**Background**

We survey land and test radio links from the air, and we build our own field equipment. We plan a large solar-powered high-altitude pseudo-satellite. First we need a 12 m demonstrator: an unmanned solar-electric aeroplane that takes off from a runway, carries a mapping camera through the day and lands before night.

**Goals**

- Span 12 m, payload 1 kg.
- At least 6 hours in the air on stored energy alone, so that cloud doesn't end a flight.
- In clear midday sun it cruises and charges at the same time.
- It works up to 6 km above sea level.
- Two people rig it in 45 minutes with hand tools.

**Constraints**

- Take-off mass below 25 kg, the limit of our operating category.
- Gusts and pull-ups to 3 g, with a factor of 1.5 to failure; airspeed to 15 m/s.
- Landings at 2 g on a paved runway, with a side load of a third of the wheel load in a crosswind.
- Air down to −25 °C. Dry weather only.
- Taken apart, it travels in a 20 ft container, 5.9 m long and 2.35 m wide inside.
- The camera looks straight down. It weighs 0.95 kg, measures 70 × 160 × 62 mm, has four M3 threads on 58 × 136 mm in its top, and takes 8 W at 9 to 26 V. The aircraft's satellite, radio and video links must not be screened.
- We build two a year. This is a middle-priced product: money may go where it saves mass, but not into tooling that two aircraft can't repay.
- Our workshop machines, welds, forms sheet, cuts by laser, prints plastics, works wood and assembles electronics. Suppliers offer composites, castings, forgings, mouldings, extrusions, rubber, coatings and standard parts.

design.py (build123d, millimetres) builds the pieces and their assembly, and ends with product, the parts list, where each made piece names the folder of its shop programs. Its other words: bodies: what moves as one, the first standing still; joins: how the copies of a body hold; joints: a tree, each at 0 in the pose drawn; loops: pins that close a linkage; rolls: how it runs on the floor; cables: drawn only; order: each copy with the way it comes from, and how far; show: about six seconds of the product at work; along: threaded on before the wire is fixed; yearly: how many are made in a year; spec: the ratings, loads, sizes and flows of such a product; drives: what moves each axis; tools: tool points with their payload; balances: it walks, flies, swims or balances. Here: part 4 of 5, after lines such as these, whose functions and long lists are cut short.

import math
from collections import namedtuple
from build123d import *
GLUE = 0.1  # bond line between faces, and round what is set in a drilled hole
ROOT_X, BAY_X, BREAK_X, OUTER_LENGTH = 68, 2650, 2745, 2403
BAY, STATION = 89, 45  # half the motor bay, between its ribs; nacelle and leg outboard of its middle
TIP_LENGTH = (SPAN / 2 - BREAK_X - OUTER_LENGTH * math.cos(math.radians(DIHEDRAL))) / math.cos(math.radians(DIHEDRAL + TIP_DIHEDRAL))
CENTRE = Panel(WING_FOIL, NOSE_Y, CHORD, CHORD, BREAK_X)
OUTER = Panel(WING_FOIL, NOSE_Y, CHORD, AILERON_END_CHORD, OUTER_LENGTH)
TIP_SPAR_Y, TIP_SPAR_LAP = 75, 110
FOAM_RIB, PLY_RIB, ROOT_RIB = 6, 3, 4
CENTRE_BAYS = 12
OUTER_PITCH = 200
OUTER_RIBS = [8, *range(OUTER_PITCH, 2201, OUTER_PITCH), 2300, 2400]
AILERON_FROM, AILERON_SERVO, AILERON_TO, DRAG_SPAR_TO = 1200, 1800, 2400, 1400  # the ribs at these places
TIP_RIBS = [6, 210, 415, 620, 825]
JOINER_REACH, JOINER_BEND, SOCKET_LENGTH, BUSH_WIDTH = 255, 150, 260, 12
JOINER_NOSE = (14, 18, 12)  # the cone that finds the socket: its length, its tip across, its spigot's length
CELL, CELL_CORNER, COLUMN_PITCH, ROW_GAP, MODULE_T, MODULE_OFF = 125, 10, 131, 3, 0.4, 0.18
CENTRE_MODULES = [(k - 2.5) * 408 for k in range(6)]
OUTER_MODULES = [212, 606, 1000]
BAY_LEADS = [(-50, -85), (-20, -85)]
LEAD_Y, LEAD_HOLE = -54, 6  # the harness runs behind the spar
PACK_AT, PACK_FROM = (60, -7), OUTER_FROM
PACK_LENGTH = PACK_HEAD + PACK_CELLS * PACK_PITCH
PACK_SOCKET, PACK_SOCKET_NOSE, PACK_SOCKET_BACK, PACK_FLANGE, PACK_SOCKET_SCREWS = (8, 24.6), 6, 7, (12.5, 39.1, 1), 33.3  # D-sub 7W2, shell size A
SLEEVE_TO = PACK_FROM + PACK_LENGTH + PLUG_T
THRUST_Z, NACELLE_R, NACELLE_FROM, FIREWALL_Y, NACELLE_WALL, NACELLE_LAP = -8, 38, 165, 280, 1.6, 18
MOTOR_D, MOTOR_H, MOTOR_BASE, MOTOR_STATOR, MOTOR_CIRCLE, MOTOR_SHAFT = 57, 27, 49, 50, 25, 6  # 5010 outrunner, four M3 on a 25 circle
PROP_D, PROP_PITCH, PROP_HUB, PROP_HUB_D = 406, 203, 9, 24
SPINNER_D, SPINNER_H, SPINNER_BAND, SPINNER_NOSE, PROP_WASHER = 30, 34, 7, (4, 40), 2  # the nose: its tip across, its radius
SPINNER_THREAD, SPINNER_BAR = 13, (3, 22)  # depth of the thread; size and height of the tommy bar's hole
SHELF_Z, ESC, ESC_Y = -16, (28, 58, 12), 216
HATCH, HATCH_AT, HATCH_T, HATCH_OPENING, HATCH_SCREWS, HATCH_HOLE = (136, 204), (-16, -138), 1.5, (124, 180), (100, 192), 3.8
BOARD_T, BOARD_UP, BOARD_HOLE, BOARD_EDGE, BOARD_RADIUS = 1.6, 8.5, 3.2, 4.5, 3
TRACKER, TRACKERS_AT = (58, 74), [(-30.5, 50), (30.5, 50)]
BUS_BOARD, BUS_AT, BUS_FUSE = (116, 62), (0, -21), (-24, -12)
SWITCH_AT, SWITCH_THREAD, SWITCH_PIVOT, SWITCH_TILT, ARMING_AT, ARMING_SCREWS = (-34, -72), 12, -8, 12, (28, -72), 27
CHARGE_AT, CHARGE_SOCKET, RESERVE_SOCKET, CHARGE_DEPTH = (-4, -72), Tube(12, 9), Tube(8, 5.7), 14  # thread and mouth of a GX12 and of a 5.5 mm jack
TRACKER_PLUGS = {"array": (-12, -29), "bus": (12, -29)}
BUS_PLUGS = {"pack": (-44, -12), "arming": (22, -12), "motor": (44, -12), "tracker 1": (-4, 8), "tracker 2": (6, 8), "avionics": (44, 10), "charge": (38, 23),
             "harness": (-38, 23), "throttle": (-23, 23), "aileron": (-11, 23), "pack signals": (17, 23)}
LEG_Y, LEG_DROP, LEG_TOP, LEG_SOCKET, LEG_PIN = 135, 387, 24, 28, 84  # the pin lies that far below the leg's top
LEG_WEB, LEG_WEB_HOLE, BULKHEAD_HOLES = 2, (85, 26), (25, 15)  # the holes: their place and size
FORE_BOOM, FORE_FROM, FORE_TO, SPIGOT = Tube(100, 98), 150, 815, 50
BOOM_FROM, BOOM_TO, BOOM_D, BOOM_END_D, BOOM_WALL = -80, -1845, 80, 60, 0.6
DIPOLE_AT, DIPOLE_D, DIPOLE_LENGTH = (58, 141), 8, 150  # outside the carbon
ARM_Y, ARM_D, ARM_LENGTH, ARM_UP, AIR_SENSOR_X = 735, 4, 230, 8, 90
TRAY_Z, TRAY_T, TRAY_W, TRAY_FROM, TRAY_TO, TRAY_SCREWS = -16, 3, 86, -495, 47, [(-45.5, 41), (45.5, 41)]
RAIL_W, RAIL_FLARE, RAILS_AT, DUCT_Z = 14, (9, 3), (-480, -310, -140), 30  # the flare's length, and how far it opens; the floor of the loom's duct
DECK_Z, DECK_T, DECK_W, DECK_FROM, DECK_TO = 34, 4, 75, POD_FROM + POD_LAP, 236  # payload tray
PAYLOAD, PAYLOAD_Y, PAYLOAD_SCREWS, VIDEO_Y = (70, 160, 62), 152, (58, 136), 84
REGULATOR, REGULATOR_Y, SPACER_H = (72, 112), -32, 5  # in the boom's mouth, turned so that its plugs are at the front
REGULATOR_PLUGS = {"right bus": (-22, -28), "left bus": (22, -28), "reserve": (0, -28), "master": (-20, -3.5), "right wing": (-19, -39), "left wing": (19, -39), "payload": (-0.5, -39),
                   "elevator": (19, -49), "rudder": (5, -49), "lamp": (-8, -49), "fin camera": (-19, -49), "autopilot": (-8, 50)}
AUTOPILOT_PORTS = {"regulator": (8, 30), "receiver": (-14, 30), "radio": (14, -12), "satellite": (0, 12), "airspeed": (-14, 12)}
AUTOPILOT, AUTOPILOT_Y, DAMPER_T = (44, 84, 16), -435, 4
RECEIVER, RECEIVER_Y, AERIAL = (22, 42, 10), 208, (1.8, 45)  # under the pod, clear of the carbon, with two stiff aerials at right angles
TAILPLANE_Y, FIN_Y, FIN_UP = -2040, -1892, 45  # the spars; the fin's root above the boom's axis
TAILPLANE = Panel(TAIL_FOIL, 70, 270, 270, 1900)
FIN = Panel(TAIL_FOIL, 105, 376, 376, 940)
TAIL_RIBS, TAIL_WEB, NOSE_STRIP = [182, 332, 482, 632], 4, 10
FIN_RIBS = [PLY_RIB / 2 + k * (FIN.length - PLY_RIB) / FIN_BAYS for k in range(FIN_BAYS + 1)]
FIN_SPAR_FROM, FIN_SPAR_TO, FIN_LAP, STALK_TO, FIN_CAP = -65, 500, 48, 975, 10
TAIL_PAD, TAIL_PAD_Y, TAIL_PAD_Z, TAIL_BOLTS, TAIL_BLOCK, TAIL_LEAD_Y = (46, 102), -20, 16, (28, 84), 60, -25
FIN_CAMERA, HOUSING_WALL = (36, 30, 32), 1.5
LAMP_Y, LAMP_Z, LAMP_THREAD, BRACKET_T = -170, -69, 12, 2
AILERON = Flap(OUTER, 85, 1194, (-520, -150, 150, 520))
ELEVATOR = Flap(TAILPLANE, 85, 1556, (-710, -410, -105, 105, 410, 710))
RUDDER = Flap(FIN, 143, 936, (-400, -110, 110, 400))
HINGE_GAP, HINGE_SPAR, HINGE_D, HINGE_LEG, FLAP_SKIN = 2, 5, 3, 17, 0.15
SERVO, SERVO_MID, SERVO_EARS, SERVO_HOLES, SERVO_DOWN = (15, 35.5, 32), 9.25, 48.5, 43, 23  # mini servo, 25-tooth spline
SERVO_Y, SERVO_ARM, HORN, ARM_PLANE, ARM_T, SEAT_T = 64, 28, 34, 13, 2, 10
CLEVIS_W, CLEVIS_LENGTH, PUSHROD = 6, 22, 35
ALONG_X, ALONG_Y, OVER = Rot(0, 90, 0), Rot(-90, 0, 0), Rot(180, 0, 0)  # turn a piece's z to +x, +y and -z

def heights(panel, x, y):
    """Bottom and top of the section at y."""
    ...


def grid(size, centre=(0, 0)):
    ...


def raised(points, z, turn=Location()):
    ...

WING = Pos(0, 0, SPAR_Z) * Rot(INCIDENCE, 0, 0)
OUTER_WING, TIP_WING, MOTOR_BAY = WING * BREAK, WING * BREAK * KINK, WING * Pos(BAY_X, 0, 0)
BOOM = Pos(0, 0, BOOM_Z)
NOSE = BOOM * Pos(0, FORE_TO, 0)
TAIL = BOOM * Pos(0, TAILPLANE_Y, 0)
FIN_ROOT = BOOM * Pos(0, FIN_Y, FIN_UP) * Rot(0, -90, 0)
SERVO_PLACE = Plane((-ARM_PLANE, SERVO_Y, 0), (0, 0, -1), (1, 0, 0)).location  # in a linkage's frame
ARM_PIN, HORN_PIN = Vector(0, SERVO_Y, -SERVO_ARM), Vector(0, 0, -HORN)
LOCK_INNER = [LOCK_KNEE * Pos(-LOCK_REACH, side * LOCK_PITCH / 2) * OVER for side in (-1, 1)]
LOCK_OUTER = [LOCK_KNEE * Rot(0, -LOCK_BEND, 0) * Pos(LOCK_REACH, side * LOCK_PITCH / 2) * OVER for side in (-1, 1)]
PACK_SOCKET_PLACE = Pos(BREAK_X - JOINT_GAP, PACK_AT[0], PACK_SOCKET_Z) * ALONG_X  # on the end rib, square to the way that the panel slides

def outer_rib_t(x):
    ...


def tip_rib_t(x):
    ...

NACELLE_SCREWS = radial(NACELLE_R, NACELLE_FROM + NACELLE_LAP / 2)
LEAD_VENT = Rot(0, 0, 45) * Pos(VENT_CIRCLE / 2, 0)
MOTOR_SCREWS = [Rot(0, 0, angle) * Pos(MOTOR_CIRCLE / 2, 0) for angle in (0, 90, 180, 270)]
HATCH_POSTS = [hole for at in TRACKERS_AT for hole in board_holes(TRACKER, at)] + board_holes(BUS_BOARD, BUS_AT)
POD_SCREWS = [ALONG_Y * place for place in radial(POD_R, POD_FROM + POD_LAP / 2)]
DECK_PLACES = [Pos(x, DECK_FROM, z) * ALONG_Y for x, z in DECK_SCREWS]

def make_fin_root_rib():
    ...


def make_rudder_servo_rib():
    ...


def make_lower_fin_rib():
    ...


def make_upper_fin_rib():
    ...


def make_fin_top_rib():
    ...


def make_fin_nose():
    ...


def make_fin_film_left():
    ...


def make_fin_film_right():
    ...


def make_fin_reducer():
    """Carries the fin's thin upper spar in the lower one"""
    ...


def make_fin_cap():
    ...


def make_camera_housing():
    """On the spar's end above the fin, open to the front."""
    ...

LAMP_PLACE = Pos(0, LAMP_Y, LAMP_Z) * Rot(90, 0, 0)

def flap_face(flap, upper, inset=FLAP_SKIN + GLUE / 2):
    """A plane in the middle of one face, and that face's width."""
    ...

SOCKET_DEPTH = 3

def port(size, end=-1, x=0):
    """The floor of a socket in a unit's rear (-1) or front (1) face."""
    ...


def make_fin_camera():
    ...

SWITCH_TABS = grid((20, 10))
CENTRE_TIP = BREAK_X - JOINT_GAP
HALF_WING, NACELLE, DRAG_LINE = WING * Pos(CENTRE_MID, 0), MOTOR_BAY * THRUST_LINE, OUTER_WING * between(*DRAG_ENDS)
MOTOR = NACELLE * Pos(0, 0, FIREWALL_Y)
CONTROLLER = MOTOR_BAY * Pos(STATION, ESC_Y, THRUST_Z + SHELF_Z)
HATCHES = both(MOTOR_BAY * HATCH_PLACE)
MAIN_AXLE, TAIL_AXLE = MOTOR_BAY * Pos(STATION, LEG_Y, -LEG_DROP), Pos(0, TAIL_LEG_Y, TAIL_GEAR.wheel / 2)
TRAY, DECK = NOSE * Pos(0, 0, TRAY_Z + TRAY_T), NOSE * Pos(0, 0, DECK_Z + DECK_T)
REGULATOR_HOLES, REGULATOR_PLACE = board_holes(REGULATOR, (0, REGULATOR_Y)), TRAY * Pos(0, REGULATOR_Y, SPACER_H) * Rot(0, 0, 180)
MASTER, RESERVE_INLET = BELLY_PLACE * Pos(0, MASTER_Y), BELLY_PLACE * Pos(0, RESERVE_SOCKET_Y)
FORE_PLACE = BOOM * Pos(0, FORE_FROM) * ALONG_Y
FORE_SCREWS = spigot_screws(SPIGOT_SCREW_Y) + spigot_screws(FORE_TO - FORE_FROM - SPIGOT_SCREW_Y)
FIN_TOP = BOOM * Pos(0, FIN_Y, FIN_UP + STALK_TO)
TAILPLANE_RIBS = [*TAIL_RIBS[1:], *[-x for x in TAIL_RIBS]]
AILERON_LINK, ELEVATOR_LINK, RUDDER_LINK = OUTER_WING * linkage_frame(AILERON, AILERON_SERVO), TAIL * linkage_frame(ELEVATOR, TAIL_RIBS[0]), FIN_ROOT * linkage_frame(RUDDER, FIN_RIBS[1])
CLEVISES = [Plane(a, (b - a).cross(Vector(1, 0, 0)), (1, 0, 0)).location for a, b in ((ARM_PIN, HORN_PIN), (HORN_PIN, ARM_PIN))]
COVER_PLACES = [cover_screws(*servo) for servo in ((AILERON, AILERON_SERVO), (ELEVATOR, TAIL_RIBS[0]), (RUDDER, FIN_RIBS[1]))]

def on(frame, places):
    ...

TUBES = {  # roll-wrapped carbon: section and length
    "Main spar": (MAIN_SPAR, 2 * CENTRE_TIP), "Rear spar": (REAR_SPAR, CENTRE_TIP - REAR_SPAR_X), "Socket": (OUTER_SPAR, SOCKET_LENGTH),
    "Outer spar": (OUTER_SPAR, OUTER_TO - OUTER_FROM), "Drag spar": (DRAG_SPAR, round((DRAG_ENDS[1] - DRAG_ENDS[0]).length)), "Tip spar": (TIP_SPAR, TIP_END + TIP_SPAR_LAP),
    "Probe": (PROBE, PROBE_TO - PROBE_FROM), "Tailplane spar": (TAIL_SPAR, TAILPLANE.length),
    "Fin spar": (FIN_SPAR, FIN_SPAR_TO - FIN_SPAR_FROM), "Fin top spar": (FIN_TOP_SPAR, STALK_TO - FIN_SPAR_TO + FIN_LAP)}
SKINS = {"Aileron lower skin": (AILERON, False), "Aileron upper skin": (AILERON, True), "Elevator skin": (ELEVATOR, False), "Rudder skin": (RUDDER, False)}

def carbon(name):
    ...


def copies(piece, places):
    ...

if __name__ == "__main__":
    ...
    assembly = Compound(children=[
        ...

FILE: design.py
        FIN_ROOT * Pos(FIN_SPAR_TO - FIN_LAP, 0) * ALONG_X * make_fin_reducer(),  # Fin reducer-1
        FIN_ROOT * Pos(FIN_SPAR_TO - FIN_LAP, 0) * ALONG_X * carbon("Fin top spar"),  # Fin top spar-1
        FIN_ROOT * Pos(FIN_RIBS[0], 0) * make_fin_root_rib(),  # Fin root rib-1
        FIN_ROOT * Pos(FIN_RIBS[1], 0) * make_rudder_servo_rib(),  # Rudder servo rib-1
        *copies(make_lower_fin_rib(), on(FIN_ROOT, [(x, 0) for x in FIN_RIBS[2:4]])),  # Lower fin rib
        *copies(make_upper_fin_rib(), on(FIN_ROOT, [(x, 0) for x in FIN_RIBS[4:6]])),  # Upper fin rib
        FIN_ROOT * Pos(FIN_RIBS[6], 0) * make_fin_top_rib(),  # Fin top rib-1
        FIN_ROOT * Pos(FIN.length / 2, 0) * make_fin_nose(),  # Fin nose-1
        FIN_ROOT * make_fin_film_left(),  # Left fin film-1
        FIN_ROOT * make_fin_film_right(),  # Right fin film-1
        FIN_ROOT * Pos(FIN.length, 0) * make_fin_cap(),  # Fin cap-1
        FIN_TOP * make_camera_housing(),  # Camera housing-1
        FIN_TOP * Pos(0, 0, FIN_CAMERA[2] / 2 + GLUE + HOUSING_WALL) * make_fin_camera(),  # Fin camera-1
    ])


# The product: its pieces

SIDES = list(enumerate(("Right", "Left")))
SERVOS = ("Right", "Left", "Elevator", "Rudder")
X, Y, Z = Vector(1, 0, 0), Vector(0, 1, 0), Vector(0, 0, 1)
CARBON = 1.55e-3  # grams a mm3
# The plies along a tube carry its bending; those at 45 degrees, inside and outside, carry its torsion and keep its ends from splitting
TUBE_LAYUP = "80% unidirectional 0 degree plies between thin +/-45 degree plies, lengthwise E 110 GPa, G 11 GPa, bending strength 600 MPa"
WHITE, BLACK, FOAM, SOLAR = "white plastic", "black paint", "#e6e2d6 plastic", "#27448f plastic"
MOTOR_UNIT = "brushless outrunner motor 5010, 300 rpm/V, 25 V 30 A 660 W, two 686 bearings, with its M6 propeller adapter, knurled seat"
SERVO_UNIT = "digital mini servo 35 x 15 x 33, metal gears 250:1, 7.4 V 1.3 A 1.2 N m"
HINGE_UNIT = "pinned hinge point 3 mm, nylon with steel pin"
SWITCH_UNIT = "aircraft toggle switch, two poles, 10 A 60 V DC, M12 bush"
MASTER_UNIT = "aircraft toggle switch with locking lever, two poles, 10 A 60 V DC, M12 bush"
ARMING_UNIT = "XT60E panel socket with bridge plug, 60 A"


def made(material, finish, *names, **more):
    return {name: {"folder": name.lower().replace(" ", "_"), "material": material, "finish": finish, **more} for name in names}


def bought(what, *names, **more):
    return {name: {"bought": what, **more} for name in names}


def handed(*names):
    return [f"{side} {name}" for name in names for _, side in SIDES]


def thread(male, d, pitch, start, end):
    return {"male": male, "d": d, "pitch": pitch, "from": list(start), "to": list(end)}


PIECES = {
    **{name: {"bought": f"carbon tube {size.d} x {size.bore} x {length:g}, roll-wrapped with {TUBE_LAYUP}", "material": "carbon fibre", "finish": "black plastic",
              "grams": round(CARBON * length * math.pi * (size.d ** 2 - size.bore ** 2) / 4)} for name, (size, length) in TUBES.items()},
    **bought(f"tapered carbon tube 80 to 60 x 0.6 x {BOOM_FROM - BOOM_TO}, roll-wrapped with 45 degree plies, ends notched", "Tail boom", material="carbon fibre", finish="black plastic", grams=362),
    **bought(f"carbon tube 100 x 98 x {FORE_TO - FORE_FROM}, roll-wrapped with 45 degree plies, ends drilled", "Fore boom", material="carbon fibre", finish="black plastic", grams=321),

    **{name: {"bought": f"carbon sheet {FLAP_SKIN}, fibres at 45 degrees, cut to {flap.length} x {flap_face(flap, upper)[1]:.0f}", "material": "carbon fibre", "finish": "black plastic",
              "grams": round(CARBON * FLAP_SKIN * flap.length * flap_face(flap, upper)[1])} for name, (flap, upper) in SKINS.items()},
    **bought("carbon rod 4 x 230, pultruded", "Cross arm", material="carbon fibre", finish="black plastic", grams=4),
    **made("foam", FOAM, "Centre rib", "Tailplane rib", "Lower fin rib", "Upper fin rib", "Battery sleeve", "Sleeve plug", "Tailplane nose", "Fin nose"),
    **made("foam", "dark grey plastic", "Battery pad", "Damper"),
    **made("foam", "black plastic", *handed("aileron"), "Elevator", "Rudder"),
    **made("foam", FOAM, *[f"Outer rib {k + 1}" for k, x in enumerate(OUTER_RIBS) if outer_rib_t(x) == FOAM_RIB], *[f"Tip rib {k + 1}" for k, x in enumerate(TIP_RIBS) if tip_rib_t(x) == FOAM_RIB]),
    **made("plywood", "birch", *[f"Outer rib {k + 1}" for k, x in enumerate(OUTER_RIBS) if outer_rib_t(x) != FOAM_RIB], *[f"Tip rib {k + 1}" for k, x in enumerate(TIP_RIBS) if tip_rib_t(x) != FOAM_RIB]),
    **made("plywood", "birch", "Root rib", "Strong rib", "Elevator servo rib", "Fin root rib", "Rudder servo rib", "Fin top rib", "Avionics tray"),
    **made("plywood", "white paint", "End rib", "Tailplane end rib"),
    **made("PET", WHITE, "Centre shell", *handed("outer shell", "tip shell")),
    **made("cedar", "cedar", "Centre edge", *handed("outer edge", "tip edge"), "Tailplane edge", "Aileron spar", "Elevator spar"),
    **made("cedar", BLACK, "Rudder spar"),
    **made("PET", WHITE, "Centre top film", "Centre bottom film", *handed("outer top film", "outer bottom film", "tip top film", "tip bottom film", "tailplane top film", "tailplane bottom film"), flexible=True),
    **made("PET", "clear", *handed("fin film"), flexible=True),
    **made("PC", "clear", "Window"),
    **made("PA12", WHITE, "Nacelle", "Hatch", "Pod", "Tail block", "Tray rail", "Payload tray", "Joiner nose", "Keeper block", *handed("pylon", "fairing", "lock block", "tip cap"), *[f"{place} servo {part}" for part in ("frame", "cover") for place in SERVOS]),
    **made("PA12", "black plastic", "Front saddle", "Saddle cap", "Rear saddle", "Nose ring", "Arm tee", "Tail collar", "Tail mount", "Fin cap", "Camera housing", "Aileron horn", "Elevator horn", "Rudder horn"),
    **made("aluminium 6061-T6", "aluminium", "Propeller washer", "Main hub", "Tail hub", "Main spacer", "Tail spacer"),
    **made("aluminium 6061-T6", "anodised aluminium", "Joiner", "Socket bush", "Torsion pin", "Pitot head", "Fin reducer"),  # bare, they would corrode against the carbon
    **made("aluminium 6061-T6", "aluminium", "Spinner", threads=[thread(False, MOTOR_SHAFT, 1, (0, 0, 0), (0, 0, SPINNER_THREAD))]),
    **made("aluminium 6061-T6", "black anodised aluminium", "Main fork", "Tail fork", "Rear clamp"),
    **made("aluminium 7075-T6", "black anodised aluminium", "Main leg", "Tail leg"),
    **made("aluminium 5052-H32", "aluminium", "Firewall", "Lock plate", "Keeper", "Lamp bracket"),
    **made("FR4", "green plastic", "Tracker", "Bus board", "Regulator board"),

    **bought("flexible solar module, 125 mm silicon cells, 5.8 V 34 W, bypass diode", "Centre module", finish=SOLAR, grams=95, flexible=True),
    **bought("flexible solar module, two 125 mm silicon cells, 1.1 V 6.5 W", "Bay module", finish=SOLAR, grams=19, flexible=True),
    **bought("flexible solar module, 125 mm silicon cells cut in strips, 12 V 27 W, bypass diode", *handed("module 1", "module 2", "module 3"), finish=SOLAR, grams=76, flexible=True),
    **bought("lithium-ion pack 6S7P 21700 of 6 Ah cells, 21.6 V 42 Ah, with pull strap, floating D-sub 7W2 plug, 40 A fuse, thermistor, protection that balances and stops charging under 0 C, "
             "and a 30 W warming foil on a 15 C thermostat with thermal fuse", "Battery", finish="#3f6fb5 plastic", grams=3400),
    **bought("D-sub 7W2 panel socket, two 40 A contacts and five for signals", "Pack socket", finish="zinc steel", grams=11),
    **bought("GX12 panel socket, two pins, 5 A", "Charging socket", finish="chrome", grams=7, threads=[thread(True, CHARGE_SOCKET.d, 1, (0, 0, 0), (0, 0, CHARGE_DEPTH))]),
    **bought("DC panel jack 5.5 x 2.1, 3 A", "Reserve socket", finish="chrome", grams=4, threads=[thread(True, RESERVE_SOCKET.d, 0.75, (0, 0, 0), (0, 0, CHARGE_DEPTH))]),
    **bought("lithium-ion pack 3S4P 21700, 10.8 V 20 Ah, with protection, 10 A fuse and thermistor", "Reserve battery", finish="#3f6fb5 plastic", grams=900),
    **bought(MOTOR_UNIT, "Motor base", finish="black anodised aluminium", material="aluminium 6061-T6", grams=25, threads=[thread(False, 3, 0.5, place.position, place.position + Z * 5) for place in MOTOR_SCREWS]),
    **bought(MOTOR_UNIT, "Motor windings", finish="copper", grams=85),
    **bought(MOTOR_UNIT, "Motor bell", finish="black anodised aluminium", material="steel C45", grams=60, threads=[thread(True, MOTOR_SHAFT, 1, Z * (MOTOR_H + PROP_HUB + PROP_WASHER + 10), Z * (MOTOR_H + PROP_HUB - 1))]),
    **bought(MOTOR_UNIT, "Motor bearing outer", "Motor bearing inner", finish="steel", grams=1.4),
    **bought("carbon propeller 16 x 8, two blades, 6 mm bore", "Propeller", finish="dark grey plastic", material="carbon fibre", grams=36),
    **bought("brushless speed controller 6S 40 A, current limit set to 25 A, electric brake", "Speed controller", finish="black plastic", grams=42),
    **bought(SERVO_UNIT, "Servo", finish="black plastic", grams=29),
    **bought(SERVO_UNIT, "Servo arm", finish="aluminium", grams=3),
    **bought(HINGE_UNIT, "Hinge fork", "Hinge tongue", finish=WHITE, grams=0.2),
    **bought("clevis M3, aluminium, 2 mm pin", "Clevis", finish="aluminium", material="aluminium 6061-T6", threads=[thread(False, 3, 0.5, Y * CLEVIS_LENGTH, Y * (CLEVIS_LENGTH - 9))]),
    **bought("foam rubber tyre 90 x 19", "Main tyre", finish="black rubber", material="rubber", grams=22),
    **bought("foam rubber tyre 50 x 12", "Tail tyre", finish="black rubber", material="rubber", grams=5),
    **bought("autopilot with inertial sensors, barometer and logger, 5 V 3 W", "Autopilot", finish="dark grey plastic", grams=75),
    **bought("telemetry radio 868 MHz, 5 V 4 W", "Telemetry radio", finish="aluminium", grams=20),
    **bought("pilot's receiver 2.4 GHz with two aerials, 5 V 0.5 W", "Pilot receiver", finish="black plastic", grams=12),
    **bought("satellite receiver with compass, 5 V 0.5 W", "Satellite receiver", finish="black plastic", grams=32),
    **bought("airspeed sensor, differential pressure, 5 V 0.1 W", "Airspeed sensor", finish="black plastic", grams=6),
    **bought("nylon hose tee for 2.5 mm bore", "Hose tee", finish=WHITE, material="PA6"),
    **bought("air temperature and humidity sensor, 5 V 0.1 W", "Air sensor", finish="black plastic", grams=9),
    **bought("mapping camera with 5.8 GHz video link, 9 to 26 V 8 W", "Payload", finish="dark grey paint", material="aluminium 6061-T6", grams=950, threads=[thread(False, 3, 0.5, (x, y, 0), (x, y, -7)) for x, y in grid(PAYLOAD_SCREWS)]),
    **bought("video camera, 5 to 36 V 1.5 W", "Fin camera", finish="black plastic", grams=28),
    **bought("dipole aerial 868 MHz", "Dipole", finish="light grey plastic", grams=12),
    **bought("whip aerial 5.8 GHz, panel mount", "Whip", finish="black plastic", grams=14, threads=[thread(True, 6, 0.75, (0, 0, 0), (0, 0, -10))]),
    **bought("white LED position lamp M12, 9 to 30 V 3 W", "Lamp", finish=WHITE, grams=14, threads=[thread(True, LAMP_THREAD, 1, (0, 0, 0), (0, 0, -14))]),
    **bought(SWITCH_UNIT, "Switch lever", finish="chrome", grams=4),
    **bought(SWITCH_UNIT, "Array switch", finish="black plastic", grams=22, threads=[thread(True, SWITCH_THREAD, 1, (0, 0, 0), (0, 0, -12))]),
    **bought(MASTER_UNIT, "Master lever", finish="chrome", grams=5),
    **bought(MASTER_UNIT, "Master switch", finish="black plastic", grams=22, threads=[thread(True, SWITCH_THREAD, 1, (0, 0, 0), (0, 0, -12))]),
    **bought(ARMING_UNIT, "Arming socket", "Arming plug", finish="yellow plastic", grams=6),
    **bought("cable tie 3.6 x 140, nylon, 180 N", "Controller tie", finish="black plastic", material="PA6", flexible=True),
    **bought("cable tie 3.6 x 300, nylon, 180 N", "Reserve tie", finish="black plastic", material="PA6", flexible=True),
    **bought("rubber grommet for a 10 mm hole, 10 x 7, 1.5 mm panel", "Grommet", finish="black rubber", material="rubber"),
    **bought("self-adhesive EPDM strip 25 x 1", "Saddle liner", finish="black rubber", material="rubber"),
    **bought("white PVC gap tape 19 x 0.15", *handed("joint tape"), finish=WHITE, material="PVC", flexible=True),
    **bought("compression limiter M6 x 20, bore 6.5, outside 8.5, steel", "Saddle sleeve", finish="zinc steel", material="mild steel S235"),
    **bought("round spacer M3 x 5, bore 3.2, outside 6, nylon", "Board spacer", finish=WHITE, material="PA6"),

    **bought("ball bearing 625-2RS, 5 x 16 x 5", "Main bearing outer", "Main bearing inner", finish="steel", material="bearing steel 100Cr6"),
    **bought("BEARING 683", "Tail bearing outer", "Tail bearing inner"),
    **bought("INSERT M3x5", "Pylon insert", "Hatch insert", "Pod insert", "Tray insert", "Keeper insert"),
    **bought("INSERT M4x8", "Fairing insert", "Block insert", "Clamp insert", "Tail insert", "Lap insert"),
    **bought("INSERT M6x10", "Saddle insert"),
    # Screws without a spring washer or a lock nut carry a nylon locking patch, named plain
    **bought("ISO7380 M3x6", "Hatch screw", "Nacelle screw", "Pod screw"),
    **bought("ISO7380 M3x8", "Tray screw"),
    **bought("ISO7380 M3x10", "Deck screw", "Payload screw", "Pack socket screw"),
    **bought("ISO7380 M3x12", "Keeper screw"),
    **bought("ISO7380 M3x16", "Regulator screw"),
    **bought("ISO7380 M4x10", "Lock screw"),
    **bought("ISO4762 M2x10", "Clevis pin"),
    **bought("ISO4762 M3x6", "Motor screw"),
    **bought("ISO4762 M3x20", "Tail fork bolt"),
    **bought("ISO4762 M3x25", "Tail axle", "Tail leg bolt"),
    **bought("ISO4762 M4x16", "Clamp screw", "Lap screw"),
    **bought("ISO4762 M4x30", "Main fork bolt"),
    **bought("ISO4762 M4x35", "Main leg bolt"),
    **bought("ISO4762 M4x40", "Tail bolt"),
    **bought("ISO4762 M5x40", "Main axle"),
    **bought("ISO4762 M6x30", "Saddle bolt"),
    **bought("TAPPING 2.2x6.5", "Cover screw"),
    **bought("TAPPING 2.2x9.5", "Servo screw"),
    **bought("TAPPING 2.9x9.5", "Board screw", "Socket screw", "Boom screw"),
    **bought("ROD M3x35", "Pushrod"),
    **bought("ISO10511 M2", "Clevis nut"),
    **bought("ISO10511 M3", "Regulator nut", "Pack socket nut", "Tail axle nut", "Tail fork nut", "Tail leg nut"),
    **bought("ISO10511 M4", "Main fork nut", "Main leg nut"),
    **bought("ISO7040 M5", "Main axle nut"),
    **bought("ISO4032 M3", "Jam nut"),
    **bought("ISO4035 M6x0.75", "Whip nut"),
    **bought("ISO4035 M8x0.75", "Reserve nut"),
    **bought("ISO4035 M12x1", "Switch nut", "Master nut", "Charging nut", "Lamp nut"),
    **bought("DIN137 M3", "Motor washer", "Tray washer", "Deck washer", "Payload washer", "Keeper washer"),
    **bought("ISO7089 M4", "Tail washer"),
    **bought("ISO7089 M6", "Saddle washer"),
}


# The product: how it goes together. k counts the sets: 0 right, 1 left, and for the linkages 2 elevator, 3 rudder

# "glue" is epoxy; it also names the film's heat-set adhesive and the backing of tape, liners and hook-and-loop pads
# "press" also names the inserts, which are set hot, and the spring contacts of the arming plugs
JOINS = []


def of(name, k=0, count=1):
    """The copies of a piece in the k-th set, where a set has count of them."""
    return [f"{name}-{k * count + i + 1}" for i in range(count)]


def point(frame, at=(0, 0, 0), k=0):
    x, y, z = (frame * Pos(*at)).position
    return [-x if k == 1 else x, y, z]


def way(frame, along, k=0):
    return [a - b for a, b in zip(point(frame, along, k), point(frame, k=k))]


def join(kind, these, those):
    JOINS.extend([a, b, kind] for a in these for b in those)


def put(these, along=None, travel=0, **onto):
    """A step of the order; its keywords name the joins that it makes."""
    for kind, those in onto.items():
        join(kind, these, those)
    return {"put": these, "from": list(along), "travel": travel} if along else {"put": these}


def built(name, steps, along, travel):
    """A group that is built aside and then put in."""
    return [{"group": name, "steps": steps}, put([f"@{name}"], along, travel)]


def each(these, frame, places, travel, k=0, **onto):
    """Screws or inserts, each along its own axis."""
    return [put([name], way(frame * place, Z, k), travel, **onto) for name, place in zip(these, places)]


def wound(strip, those):
    join("glue", strip, those)
    return {"put": strip, "in_place": "wound"}


def tied(tie, those):
    join("tie", tie, those)
    return {"put": tie, "in_place": "tied"}


def servo_frame_step(k, link, rib):
    return put(of(f"{SERVOS[k]} servo frame"), way(link, -Z, k), 30, glue=rib)


def servo_steps(k, link):
    """The servo goes on its cover, and both go in from outside."""
    cover = [put(of(f"{SERVOS[k]} servo cover")), put(of("Servo", k) + of("Servo arm", k), way(link, Z, k), 40), put(of("Servo screw", k, 2), way(link, X, k), 15)]
    return [*built(f"servo {k + 1}", cover, way(link, -Z, k), 40), *each(of("Cover screw", k, 4), link, COVER_PLACES[max(k - 1, 0)], 10, k)]


def hinges_of(part, k):
    counts = [len(flap.hinges) for flap in (AILERON, AILERON, ELEVATOR, RUDDER)]
    return of(part, 0, sum(counts))[sum(counts[:k]):sum(counts[:k + 1])]


def skins_of(k):
    """Lower and upper."""
    return of("Aileron lower skin", k) + of("Aileron upper skin", k) if k < 2 else of(f"{SERVOS[k]} skin", 0, 2)


def flap_steps(k, link, surface, spar, horn):
    forks, tongues, clevises = hinges_of("Hinge fork", k), hinges_of("Hinge tongue", k), of("Clevis", k, 2)
    ahead, behind, below = way(link, Y, k), way(link, -Y, k), way(link, -Z, k)
    join("glue", tongues, surface)
    join("glue", forks, spar)
    lower, upper = skins_of(k)
    skinned = [put(surface), put([lower], below, 20, glue=surface), put([upper], way(link, Z, k), 20, glue=surface)]
    return [*servo_steps(k, link), *built(f"surface {k + 1}", [*skinned, *[put([fork, tongue], ahead, 25) for fork, tongue in zip(forks, tongues)], put(horn, below, 20, glue=[lower])], behind, 30),
            *built(f"pushrod {k + 1}", [put(of("Pushrod", k)), *[put([end], way(link * place, -Y, k), 14) for ends in (of("Jam nut", k, 2), clevises) for end, place in zip(ends, CLEVISES)]], below, 20),
            put(of("Clevis pin", k, 2), way(link, X, k), 15), put(of("Clevis nut", k, 2), way(link, -X, k), 8)]


def gear_steps(kind, k, axle):
    def part(name, count=1):
        return of(f"{kind} {name}", k, count)

    out, inward, up, down = (way(axle, along, k) for along in (X, -X, Z, -Z))
    outers, inners, spacers = part("bearing outer", 2), part("bearing inner", 2), part("spacer", 3)
    join("press", outers, part("hub"))
    wheel = [put(part("hub")), put([outers[0], inners[0]], inward, 10), put(spacers[1:2], out, 15), put([outers[1], inners[1]], out, 10), put(part("tyre"), out, 25, glue=part("hub"))]
    leg = [put(part("fork")), *built(f"{kind} wheel {k + 1}", wheel, down, 60), put(spacers[::2], down, 15), put(part("axle"), out, 45), put(part("axle nut"), inward, 15),
           put(part("leg"), up, 30), put(part("fork bolt"), out, 35), put(part("fork nut"), inward, 15)]
    return [*built(f"{kind} leg {k + 1}", leg, down, LEG_PIN + 25), put(part("leg bolt"), out, 40), put(part("leg nut"), inward, 15)]


def centre_wing_steps(k, side):
    out, up, down, ahead, behind = (way(WING, along, k) for along in (X, Z, -Z, Y, -Y))
    spar, pylon, fairing, end_rib, edge = of("Main spar"), of(f"{side} pylon"), of(f"{side} fairing"), of("End rib", k), of("Centre edge", k)
    strong, shells, bushes, top = of("Strong rib", k), of("Centre shell", k, 2), of("Socket bush", k, 2), of("Centre top film", k)
    ribs = of("Root rib", k) + of("Centre rib", k, CENTRE_BAYS - 1) + strong
    modules, half = of("Centre module", k, len(CENTRE_MODULES)), len(CENTRE_MODULES) // 2
    join("glue", bushes, spar)
    join("glue", end_rib, spar + pylon + fairing)
    socketed_rib = [put(end_rib), put(of("Pack socket", k), out, 15), put(of("Pack socket screw", k, 2), out, 15), put(of("Pack socket nut", k, 2), way(WING, -X, k), 10)]
    return [put(ribs, out, CENTRE_TIP, glue=spar),
            put(pylon, out, 200, glue=spar + strong), put(fairing, out, 200, glue=pylon + strong), *built(f"end rib {k + 1}", socketed_rib, out, 20),
            *each(of("Pylon insert", k, 4), NACELLE, NACELLE_SCREWS, 10, k, press=pylon),
            put(of("Fairing insert", k, 2), down, 12, press=fairing), put(of("Hatch insert", k, 4), down, 10, press=fairing),
            put(of("Rear spar", k), out, CENTRE_TIP, glue=ribs + end_rib),
            *built(f"socket {k + 1}", [put(of("Socket", k)), put(bushes, out, SOCKET_LENGTH + 10, glue=of("Socket", k))], out, SOCKET_LENGTH + 10),
            put(of("Battery pad", k), out, 10, glue=end_rib), put(edge, behind, 20, glue=ribs),
            put(shells[:1], ahead, 180, glue=ribs[:CENTRE_BAYS // 2 + 1]), put(shells[1:], ahead, 180, glue=ribs[CENTRE_BAYS // 2:]),
            put(of("Centre bottom film", k), down, 20, glue=ribs + shells + edge), put(top, up, 80, glue=ribs + shells + edge),
            put(modules[:half], up, 80, glue=top + shells[:1]), put(modules[half:], up, 80, glue=top + shells[1:]), put(of("Bay module", k), up, 40, glue=fairing)]


def motor_bay_steps(k, side):
    up, down, ahead, behind = (way(WING, along) for along in (Z, -Z, Y, -Y))
    motor = [*of("Motor base", k), *of("Motor windings", k), *of("Motor bell", k), *of("Motor bearing outer", k, 2), *of("Motor bearing inner", k, 2)]
    nacelle = [put(of("Nacelle", k)), put(of("Firewall", k), behind, 130, glue=of("Nacelle", k)), put(of("Grommet", k), ahead, 10), put(motor, ahead, 20),
               put(of("Motor washer", k, 4), behind, 130), put(of("Motor screw", k, 4), behind, 130)]
    hatch = [put(of("Hatch", k)), put(of("Tracker", k, 2) + of("Bus board", k), up, 20), put(of("Board screw", k, len(HATCH_POSTS)), up, 15),
             put(of("Array switch", k) + of("Switch lever", k), up, 35), put(of("Switch nut", k), down, 35), put(of("Arming socket", k), down, 25), put(of("Socket screw", k, 2), down, 15),
             put(of("Arming plug", k), down, 15, press=of("Arming socket", k)), put(of("Charging socket", k), down, 20), put(of("Charging nut", k), up, 20)]
    return [*built(f"hatch {k + 1}", hatch, down, 40), put(of("Hatch screw", k, 4), down, 12),
            put(of("Speed controller", k), ahead, 80), tied(of("Controller tie", k), of("Speed controller", k) + of(f"{side} pylon")),
            *built(f"nacelle {k + 1}", nacelle, ahead, 100), *each(of("Nacelle screw", k, 4), NACELLE, NACELLE_SCREWS, 12, k), *gear_steps("Main", k, MAIN_AXLE)]


def skin_steps(name, frame, k, ribs, strips):
    shell = of(f"{name} shell")
    return [put(shell, way(frame, Y, k), 180, glue=ribs), put(of(f"{name} bottom film"), way(frame, -Z, k), 40, glue=ribs + shell + strips), put(of(f"{name} top film"), way(frame, Z, k), 80, glue=ribs + shell + strips)]


def outer_wing_steps(k, side):
    def ribs(first=0, last=OUTER_LENGTH):
        return [f"Outer rib {n + 1}-{k + 1}" for n, x in enumerate(OUTER_RIBS) if first <= x <= last]

    out, root, tip = way(OUTER_WING, X, k), way(OUTER_WING, -X, k), way(TIP_WING, X, k)
    spar, tip_spar, sleeve, block = of("Outer spar", k), of("Tip spar", k), of("Battery sleeve", k), of(f"{side} lock block")
    edge, tip_edge, hinge_spar = of(f"{side} outer edge"), of(f"{side} tip edge"), of("Aileron spar", k)
    tip_ribs, keeper_block = [f"Tip rib {n + 1}-{k + 1}" for n in range(len(TIP_RIBS))], of("Keeper block", k)
    panel = [put(spar), put(ribs(), out, OUTER_LENGTH + 10, glue=spar), put(of("Joiner", k), root, JOINER_REACH + 10, glue=spar),
             put(of("Joiner nose", k), way(WING, -X, k), 20, glue=of("Joiner", k)), *built(f"keeper block {k + 1}", [put(keeper_block), put(of("Keeper insert", k), root, 8, press=keeper_block)], out, 20),
             put(of("Drag spar", k), way(DRAG_LINE, -Z, k), DRAG_SPAR_TO + 20, glue=ribs(last=DRAG_SPAR_TO)),
             put(sleeve, root, SLEEVE_TO + 10, glue=ribs(last=SLEEVE_TO)), put(of("Sleeve plug", k), out, 15, glue=sleeve),
             put(block, out, 30, glue=ribs()[:1]), put(of("Block insert", k, 2), way(WING * LOCK_OUTER[0], Z, k), 12, press=block), put(of("Torsion pin", k), way(WING, -X, k), 40, glue=block),
             put(tip_spar, tip, TIP_SPAR_LAP + 10, glue=ribs(OUTER_LENGTH - TIP_SPAR_LAP)), put(tip_ribs, tip, TIP_LENGTH, glue=tip_spar),
             servo_frame_step(k, AILERON_LINK, ribs(AILERON_SERVO, AILERON_SERVO)),
             put(edge, way(OUTER_WING, -Y, k), 20, glue=ribs(last=AILERON_FROM)), put(tip_edge, way(TIP_WING, -Y, k), 20, glue=tip_ribs),
             put(hinge_spar, way(OUTER_WING, -Y, k), 120, glue=ribs(AILERON_FROM + 1, AILERON_TO - 1)),
             *skin_steps(f"{side} outer", OUTER_WING, k, ribs(), edge + hinge_spar), *skin_steps(f"{side} tip", TIP_WING, k, tip_ribs, tip_edge),
             put(of(f"{side} tip cap"), tip, 30, glue=tip_spar + tip_ribs[-1:]),
             put([f"{side} module {n + 1}-1" for n in range(len(OUTER_MODULES))], way(OUTER_WING, Z, k), 80, glue=of(f"{side} outer top film") + of(f"{side} outer shell")),
             *flap_steps(k, AILERON_LINK, of(f"{side} aileron"), hinge_spar, of("Aileron horn", k)), put(of("Battery", k), root, PACK_LENGTH + 10),
             *[put(of(part, k), root, 15) for part in ("Keeper", "Keeper washer", "Keeper screw")]]
    join("glue", keeper_block, ribs()[:1])
    join("glue", of(f"{side} outer bottom film"), of(f"{side} servo frame"))
    return [*built(f"{side} panel", panel, way(WING, X, k), JOINER_REACH + JOINER_NOSE[0] + 20), put(of("Lock plate", k), way(WING, -Z), 20), *each(of("Lock screw", k, 4), WING, LOCK_INNER + LOCK_OUTER, 15, k),
            wound(of(f"{side} joint tape"), of("End rib", k) + of(f"{side} outer top film"))]


def fuselage_steps():
    saddle, rear, boom, fore, ring, tray, deck, pod, probe = map(of, ("Front saddle", "Rear saddle", "Tail boom", "Fore boom", "Nose ring", "Avionics tray", "Payload tray", "Pod", "Probe"))
    up, mount = way(WING, Z), of("Tail mount")
    avionics = [put(tray), put(of("Board spacer", 0, 4), Z, 10), put(of("Regulator board"), Z, 10), put(of("Regulator screw", 0, 4), Z, 15), put(of("Regulator nut", 0, 4), -Z, 10),
                put(of("Telemetry radio"), -Z, 20, glue=tray), put(of("Damper"), Z, 20, glue=tray), put(of("Autopilot"), Z, 20, glue=of("Damper")),
                put(of("Reserve battery"), Z, 20, glue=tray), tied(of("Reserve tie", 0, 2), of("Reserve battery"))]
    payload = [put(deck), put(of("Payload"), -Z, 20), put(of("Payload washer", 0, 4), Z, 10), put(of("Payload screw", 0, 4), Z, 15),
               put(of("Satellite receiver") + of("Pilot receiver") + of("Airspeed sensor") + of("Hose tee"), Z, 20, glue=deck)]
    nose = [put(pod), put(of("Window"), -Z, 10, glue=pod), put(of("Whip"), -Z, 20), put(of("Whip nut"), Z, 10), put(probe, Y, 60, glue=pod), put(of("Arm tee"), Y, 60, glue=probe),
            put(of("Pitot head"), Y, 20, glue=probe), put(of("Cross arm"), X, ARM_LENGTH, glue=of("Arm tee")), put(of("Air sensor"), X, 40, glue=of("Cross arm"))]
    from_inside = [list(Z * 30), list(Y * (FORE_FROM + SPIGOT))]
    return [put(saddle), put(of("Saddle insert", 0, 4) + of("Lap insert", 0, 4), up, 15, press=saddle), put(of("Dipole"), Z, DIPOLE_LENGTH, glue=saddle), put(boom, -Y, 120, glue=saddle),
            put(of("Reserve socket"), -Z, 20), {"put": of("Reserve nut"), "path": from_inside}, {"put": of("Master switch") + of("Master lever"), "path": from_inside}, put(of("Master nut"), -Z, 35),
            put(rear, -Y, -BOOM_TO, glue=boom), put(of("Clamp insert", 0, 4), up, 12, press=rear), put(of("Tail collar"), -Y, 150, glue=boom),
            put(mount, -Y, 80, glue=boom), put(of("Tail insert", 0, 4), -Z, 12, press=mount), *gear_steps("Tail", 0, TAIL_AXLE),
            put(fore, Y, SPIGOT + 10, glue=saddle), *[put(of("Tray rail", n), Y, 20 - y, glue=fore) for n, y in enumerate(RAILS_AT)], put(ring, Y, 50, glue=fore),
            *each(of("Boom screw", 0, 8), FORE_PLACE, FORE_SCREWS, 15),
            *each(of("Pod insert", 0, 4), NOSE, POD_SCREWS, 10, press=ring), *each(of("Tray insert", 0, 6), NOSE, raised(TRAY_SCREWS, TRAY_Z) + DECK_PLACES, 8, press=ring),
            *built("avionics", avionics, Y, TRAY_TO - TRAY_FROM + 20), put(of("Tray washer", 0, 2), Z, 10), put(of("Tray screw", 0, 2), Z, 10),
            *built("payload", payload, Y, 50), put(of("Deck washer", 0, 4), Y, 10), put(of("Deck screw", 0, 4), Y, 12), *built("nose", nose, Y, DECK_TO + AERIAL[1]), *each(of("Pod screw", 0, 4), NOSE, POD_SCREWS, 12)]


def fin_steps():
    spar, top_spar, reducer, nose, hinge_spar, housing = map(of, ("Fin spar", "Fin top spar", "Fin reducer", "Fin nose", "Rudder spar", "Camera housing"))
    lower, upper = of("Fin root rib") + of("Rudder servo rib") + of("Lower fin rib", 0, 2), of("Upper fin rib", 0, 2) + of("Fin top rib")
    frame = lower + upper + nose + hinge_spar
    join("glue", spar + lower[:1], of("Tail mount"))
    return built("fin", [put(spar), put(lower, Z, FIN_SPAR_TO + 10, glue=spar), put(reducer, Z, FIN_LAP + 10, glue=spar), put(top_spar, Z, FIN_LAP + 10, glue=reducer), put(upper, Z, 400, glue=top_spar),
                         servo_frame_step(3, RUDDER_LINK, of("Rudder servo rib")), put(nose, Y, 20, glue=lower + upper), put(hinge_spar, -Y, 20, glue=lower + upper),
                         put(of("Left fin film"), -X, 40, glue=frame), put(of("Right fin film"), X, 40, glue=frame + of("Rudder servo frame")), *flap_steps(3, RUDDER_LINK, of("Rudder"), hinge_spar, of("Rudder horn")),
                         put(of("Fin cap"), Z, 50, glue=top_spar + upper[-1:]), put(housing, Z, 20, glue=top_spar), put(of("Fin camera"), Y, 45, glue=housing)], Z, 20 - FIN_SPAR_FROM)


def tailplane_steps():
    spar, block, nose, hinge_spar, edges, ends = of("Tailplane spar"), of("Tail block"), of("Tailplane nose"), of("Elevator spar"), of("Tailplane edge", 0, 2), of("Tailplane end rib", 0, 4)
    light = of("Tailplane rib", 0, len(TAILPLANE_RIBS))
    right, left_ribs = of("Elevator servo rib") + light[:len(TAIL_RIBS) - 1], light[len(TAIL_RIBS) - 1:]
    frames = [ribs + ends[2 * k:2 * k + 2] + edges[k:k + 1] + block + nose + hinge_spar for k, ribs in enumerate((right, left_ribs))]
    half = TAILPLANE.length / 2
    plane = [put(spar), put(block, X, half + TAIL_BLOCK, glue=spar), put(right + ends[:2], X, half, glue=spar), put(left_ribs + ends[2:], -X, half, glue=spar),
             servo_frame_step(2, ELEVATOR_LINK, right[:1]), put(nose, Y, 20, glue=right + left_ribs + ends + block), put(hinge_spar, -Y, 100, glue=right + left_ribs + block),
             put(edges[:1], -Y, 20, glue=ends[:2]), put(edges[1:], -Y, 20, glue=ends[2:]),
             *[put(of(f"{side} tailplane {face} film"), along, 40, glue=frames[k]) for face, along in (("bottom", -Z), ("top", Z)) for k, side in SIDES],
             *flap_steps(2, ELEVATOR_LINK, of("Elevator"), hinge_spar, of("Elevator horn"))]
    join("glue", of("Right tailplane bottom film"), of("Elevator servo frame"))
    lamp = [put(of("Lamp bracket")), put(of("Lamp"), -Y, 20), put(of("Lamp nut"), Y, 20)]
    return [*built("tailplane", plane, -Z, 60), *built("lamp", lamp, -Z, 20), put(of("Tail washer", 0, 2), -Z, 10), put(of("Tail bolt", 0, 4), -Z, 45)]


def order():
    up, down, ahead = way(WING, Z), way(WING, -Z), way(WING, Y)
    steps = [put(of("Main spar")), *[step for k, side in SIDES for step in centre_wing_steps(k, side) + motor_bay_steps(k, side)],
             wound(of("Saddle liner", 0, 2), of("Main spar")), *built("fuselage", fuselage_steps(), down, 150),
             put(of("Saddle cap"), up, 50), put(of("Saddle sleeve", 0, 4), up, 40, glue=of("Saddle cap")), put(of("Saddle washer", 0, 4), up, 20), put(of("Saddle bolt", 0, 4), up, 40), put(of("Lap screw", 0, 4), up, 25),
             put(of("Rear clamp", 0, 2), up, 30), put(of("Clamp screw", 0, 4), up, 25), *fin_steps(), *tailplane_steps(),
             *[step for k, side in SIDES for step in outer_wing_steps(k, side)]]
    return steps + [put(of(name, 0, 2), ahead, 30) for name in ("Propeller", "Propeller washer", "Spinner")]


# The product: what moves

SURFACES = [("right aileron", AILERON_LINK, "Right aileron-1", "Aileron horn-1", [-20, 12]), ("left aileron", AILERON_LINK, "Left aileron-1", "Aileron horn-2", [-20, 12]),
            ("elevator", ELEVATOR_LINK, "Elevator-1", "Elevator horn-1", [-20, 20]), ("rudder", RUDDER_LINK, "Rudder-1", "Rudder horn-1", [-25, 25])]
WHEELS = [("right wheel", "Main", 0, MAIN_AXLE), ("left wheel", "Main", 1, MAIN_AXLE), ("tail wheel", "Tail", 0, TAIL_AXLE)]
BODIES, JOINTS, LOOPS, DRIVES = {"airframe": of("Main spar")}, [], [], []


def hinge(name, pieces, at, axis, parent="airframe", **more):
    BODIES[name] = pieces
    JOINTS.append({"name": name, "type": "hinge", "on": parent, "moves": name, "at": at, "axis": axis, **more})


for k, side in SIDES:
    name = f"{side.lower()} propeller"
    hinge(name, [*of("Motor bell", k), *of("Motor bearing inner", k, 2), *of("Propeller", k), *of("Propeller washer", k), *of("Spinner", k)], point(MOTOR, k=k), way(MOTOR, Z))
    DRIVES.append({"joint": name, "by": of("Motor base", k) + of("Motor bell", k), "rated": 0.65, "peak": 0.75, "speed": 6000 * 6})  # 21 A, and the controller's limit
    hinge(f"{side.lower()} array switch", of("Switch lever", k), point(HATCHES[k], (*SWITCH_AT, SWITCH_PIVOT)), way(WING, Y), range=[0, 2 * SWITCH_TILT], holds_by=of("Array switch", k) + of("Switch lever", k))
hinge("master switch", of("Master lever"), point(MASTER, (0, 0, SWITCH_PIVOT)), list(Y), range=[0, 2 * SWITCH_TILT], holds_by=of("Master switch") + of("Master lever"))
for k, (name, link, surface, horn_copy, travel) in enumerate(SURFACES):
    axis = way(link, -X if k == 1 else X, k)
    hinge(name, [surface, horn_copy, *skins_of(k), *hinges_of("Hinge tongue", k)], point(link, k=k), axis, range=travel)
    hinge(f"{name} servo", of("Servo arm", k), point(link, (0, SERVO_Y, 0), k), axis)
    hinge(f"{name} rod", of("Pushrod", k) + of("Jam nut", k, 2) + of("Clevis", k, 2) + of("Clevis pin", k, 2) + of("Clevis nut", k, 2), point(link, ARM_PIN, k), axis, f"{name} servo")
    LOOPS.append({"between": [f"{name} rod", name], "at": point(link, HORN_PIN, k), "axis": axis})
    DRIVES.append({"joint": name, "by": of("Servo", k) + of("Servo arm", k), "rated": 0.5, "peak": 1.45, "speed": 300})
for name, kind, k, axle in WHEELS:
    hinge(name, of(f"{kind} hub", k) + of(f"{kind} tyre", k) + of(f"{kind} bearing outer", k, 2), point(axle, k=k), list(X))


# The product: its cables
# Two-core and ribbon leads are drawn as one round lead, without their plugs, their lacing and the 100 mm of slack at each hatch, tray and joint; hoses end at their nipples' tips
# The wing's leads part at locking in-line plugs: in the bay under the saddle cap's rear lap, and at the holes in each wing joint's ribs
# The leads that cross the spar in the motor bay stay there: they are threaded bare when the wing is built, and get their plugs at the hatch afterwards
# The loom from wing and tail lies in the rails' ducts and ends in the fore boom's mouth; it is plugged into the regulator board last, with the payload tray off, and unplugged before the tray is drawn

PLUG_ROOM = 28  # a lead rises that far from a board, past its plug
OVER_SPAR = 27.9  # between the spar and the nose shell
LOOM_Z, OVER_RESERVE = DUCT_Z + 4.5, 21  # in the rails' ducts, and under their floors
LOOM = {"right bus": 24, "right wing": 19.5, "master": 12, "fin camera": 6, "lamp": 3, "aerial": 0, "rudder": -4, "elevator": -8, "left wing": -19.5, "left bus": -24}  # x of each lead


def cable(d, finish, *points):
    """Straight runs, joined by bends of a little over three diameters' radius."""
    points = [Vector(p) for p in points]
    ways = [(b - a).normalized() for a, b in zip(points, points[1:])]
    through = [(points[0], ways[0])]
    for corner, before, after in zip(points[1:], ways, ways[1:]):
        reach = d * max(3.2 * math.tan(math.radians(before.get_angle(after)) / 2), 1)
        through += [(corner - before * reach, before), (corner + after * reach, after)]
    return {"d": d, "finish": f"{finish} rubber", "through": [["airframe", list(p), list(w)] for p, w in through + [(points[-1], ways[-1])]]}


def run(frame, *points, k=0):
    return [point(frame, p, k) for p in points]


def plugged(frame, at, z, rise=PLUG_ROOM):
    """Straight up from a socket."""
    return run(frame, (*at, z), (*at, z + rise))


def bus_plug(k, name, rise=PLUG_ROOM):
    return plugged(HATCHES[k] * Pos(*BUS_AT), BUS_PLUGS[name], BOARD_UP + BOARD_T, rise)

def regulator_plug(name, height=OVER_RESERVE, x=0):
    """Straight up to a height over the boom's axis."""
    return plugged(REGULATOR_PLACE * Pos(x, 0), REGULATOR_PLUGS[name], BOARD_T, height - TRAY_Z - TRAY_T - SPACER_H - BOARD_T)


def along_roof(x):
    return run(NOSE, (x, RAILS_AT[-1] + 40, LOOM_Z)) + run(BOOM, (x, FORE_FROM + SPIGOT + 30, LOOM_Z))


def loom(name):
    """From the regulator board along the fore boom's roof, and under the spar."""
    x = LOOM[name]
    return regulator_plug(name, LOOM_Z) + along_roof(x) + run(BOOM, (x, 110, 10), (x, 40, -28))


def autopilot_plug(name, rise=17):
    return plugged(TRAY * Pos(0, AUTOPILOT_Y), AUTOPILOT_PORTS[name], DAMPER_T + AUTOPILOT[2] - SOCKET_DEPTH, rise)


def socketed(frame, size, end=-1, x=0, reach=14, k=0):
    """Straight out of a unit's socket."""
    return run(frame, port(size, end, x), port(size, end, x) + Y * end * reach, k=k)


def over_spar(x, k):
    return run(MOTOR_BAY, (x, -20, OVER_SPAR), (x, 12, OVER_SPAR), k=k)


def to_controller(x, z, socket, k):
    """From the spar through the pylon's bulkhead."""
    hole = STATION - BULKHEAD_HOLES[0]
    return [*over_spar(x, k), *run(MOTOR_BAY, (x, *PACK_AT), (hole, LEG_Y - 25, z), (hole, LEG_Y + 17, z), k=k), *socketed(CONTROLLER, ESC, x=socket, reach=21, k=k)[::-1]]


def from_pack(y, reach, x, k):
    return [*run(WING * PACK_SOCKET_PLACE, (0, y, -PACK_SOCKET_BACK), (0, y, -PACK_SOCKET_BACK - reach), k=k), *over_spar(x, k)[::-1]]


def on_cells(panel, x, y=LEAD_Y):
    return Vector(x, y, heights(panel, x, y)[1] + MODULE_OFF)


def string_lead(frame, panel, x, bay_x, z, k):
    """From one end of a row of modules, through the film and along the ribs' windows to the motor bay."""
    return run(frame, on_cells(panel, x), (x, LEAD_Y, z), k=k) + run(MOTOR_BAY, (bay_x, LEAD_Y, z), k=k)


def wing_cables(k, side):
    side, edge = side.lower(), COLUMN_PITCH + CELL / 2
    centre_plus, centre_minus = (string_lead(HALF_WING, CENTRE, end * (CENTRE_MODULES[-1] + COLUMN_PITCH), -BAY + 12, z, k) for end, z in ((1, 14), (-1, 9)))
    outer_plus, outer_minus = (string_lead(OUTER_WING, OUTER, x, BAY - 30, z, k) for x, z in ((OUTER_MODULES[0] - COLUMN_PITCH, 12), (OUTER_MODULES[-1] + COLUMN_PITCH, 7)))
    bay_minus, bay_plus = (run(MOTOR_BAY, on_cells(CENTRE, *at), (*at, 14), k=k) for at in BAY_LEADS)
    leads = [cable(3, "red", *centre_plus, *bay_minus[::-1]),
             cable(4.5, "red", *from_pack(5, 17, BAY - 13, k), *bus_plug(k, "pack")[::-1]),
             cable(3, "white", *from_pack(-5, 11, BAY - 7.5, k), *bus_plug(k, "pack signals", 36)[::-1]),
             cable(3, "red", *bus_plug(k, "charge", 24), *plugged(HATCHES[k], CHARGE_AT, CHARGE_DEPTH - HATCH_T, 20)[::-1]),
             cable(4.5, "red", *bus_plug(k, "arming"), *plugged(HATCHES[k], ARMING_AT, 14 - HATCH_T, 24)[::-1]),
             cable(4.5, "red", *bus_plug(k, "motor"), *to_controller(STATION - 32, THRUST_Z - 3, -6, k)),
             cable(2, "white", *bus_plug(k, "throttle", 36), *to_controller(STATION - 40, THRUST_Z + 3, 6, k)),
             cable(3.2, "white", *bus_plug(k, "aileron", 22), *run(MOTOR_BAY, (55, -62, 0), k=k), *run(OUTER_WING, (0, -62, 0), (OUTER_PITCH, LEAD_Y, 0), (AILERON_SERVO - 100, LEAD_Y, 0), k=k),
                   *run(AILERON_LINK * SERVO_PLACE, (0, SERVO_MID, -SERVO_DOWN - 35), (0, SERVO_MID, -SERVO_DOWN), k=k))]
    for n, (plus, minus) in enumerate([(bay_plus, centre_minus), (outer_plus, outer_minus)]):
        tracker, tabs = HATCHES[k] * Pos(*TRACKERS_AT[n ^ k]), [plugged(HATCHES[k] * Pos(*SWITCH_AT), SWITCH_TABS[2 * (n ^ k) + tab], 26, 11.5) for tab in (0, 1)]
        leads += [cable(3, "red", *plus, *tabs[0][::-1]), cable(3, "red", *tabs[1], *plugged(tracker * Pos(-2.5, 0), TRACKER_PLUGS["array"], BOARD_UP + BOARD_T, 34)[::-1]),
                  cable(3, "black", *minus, *plugged(tracker * Pos(2.5, 0), TRACKER_PLUGS["array"], BOARD_UP + BOARD_T, 38)[::-1]),
                  cable(3, "red", *plugged(tracker, TRACKER_PLUGS["bus"], BOARD_UP + BOARD_T, 22), *bus_plug(k, f"tracker {(n ^ k) + 1}", 22)[::-1])]
    for plug, end, d, colour, y in (("avionics", f"{side} bus", 3.5, "red", LEAD_Y + 1), ("harness", f"{side} wing", 4, "black", LEAD_Y - 7)):
        x = abs(LOOM[end])
        leads.append(cable(d, colour, *bus_plug(k, plug, 32), *run(MOTOR_BAY, (-BAY + 20, y, 2), k=k), *run(WING, (x, y, 0), (x, -40, -38), k=k), *loom(end)[::-1]))
    for phase in (-1, 0, 1):
        strand = MOTOR * Pos(LEAD_VENT.position) * Rot(0, 0, 90 - 120 * phase) * Pos(1.8, 0)
        leads.append(cable(3, "black", *socketed(CONTROLLER, ESC, 1, 3 * phase, 12, k), *run(strand, (0, 0, -9), (0, 0, 5.5), k=k)))
    for frame, panel, row in ((HALF_WING, CENTRE, CENTRE_MODULES), (OUTER_WING, OUTER, OUTER_MODULES)):
        leads += [cable(0.5, "light grey", *run(frame, on_cells(panel, a + edge) + Z * MODULE_T, on_cells(panel, b - edge) + Z * MODULE_T, k=k)) for a, b in zip(row, row[1:])]
    return leads


def tail_cables():
    def aft(name, x, z):
        """From the regulator, under the spar and down the boom."""
        return [*loom(name), *run(BOOM, (LOOM[name], -45, -28), (x, -200, -20), (x, BOOM_TO + 30, z))]

    def past_spar(x):
        return [*run(BOOM, (6 * x, FIN_Y + 14, 0), (6 * x, FIN_Y - 20, 12), (x, FIN_Y - 70, 22)), *run(TAIL, (x, TAIL_LEAD_Y, 30))]

    servo = [(0, SERVO_MID, -SERVO_DOWN - 35), (0, SERVO_MID, -SERVO_DOWN)]
    spar_foot = FIN_UP + FIN_SPAR_FROM - 3
    return [cable(3.2, "white", *aft("elevator", -5, -8), *past_spar(-2.7), *run(TAIL, (-2.7, TAIL_LEAD_Y, 0), (60, TAIL_LEAD_Y, 0)), *run(ELEVATOR_LINK * SERVO_PLACE, *servo)),
            cable(3.2, "white", *aft("rudder", -2, -12), *run(BOOM, (-17, FIN_Y + 14, -10), (-17, FIN_Y - 14, -10), (0, FIN_Y - 40, -4), (0, FIN_Y - 40, FIN_UP + 40)), *run(RUDDER_LINK * SERVO_PLACE, *servo)),
            cable(2.5, "black", *aft("lamp", 5, -8), *past_spar(2.7), *run(TAIL, (2.7, TAIL_LEAD_Y, -30)), *run(TAIL * LAMP_PLACE, (0, 0, -45), (0, 0, -14))),
            cable(2, "black", *aft("fin camera", 2, -16), *run(BOOM, (0, FIN_Y + 30, spar_foot), (0, FIN_Y, spar_foot)), *run(FIN_TOP, (0, 0, HOUSING_WALL + GLUE)))]
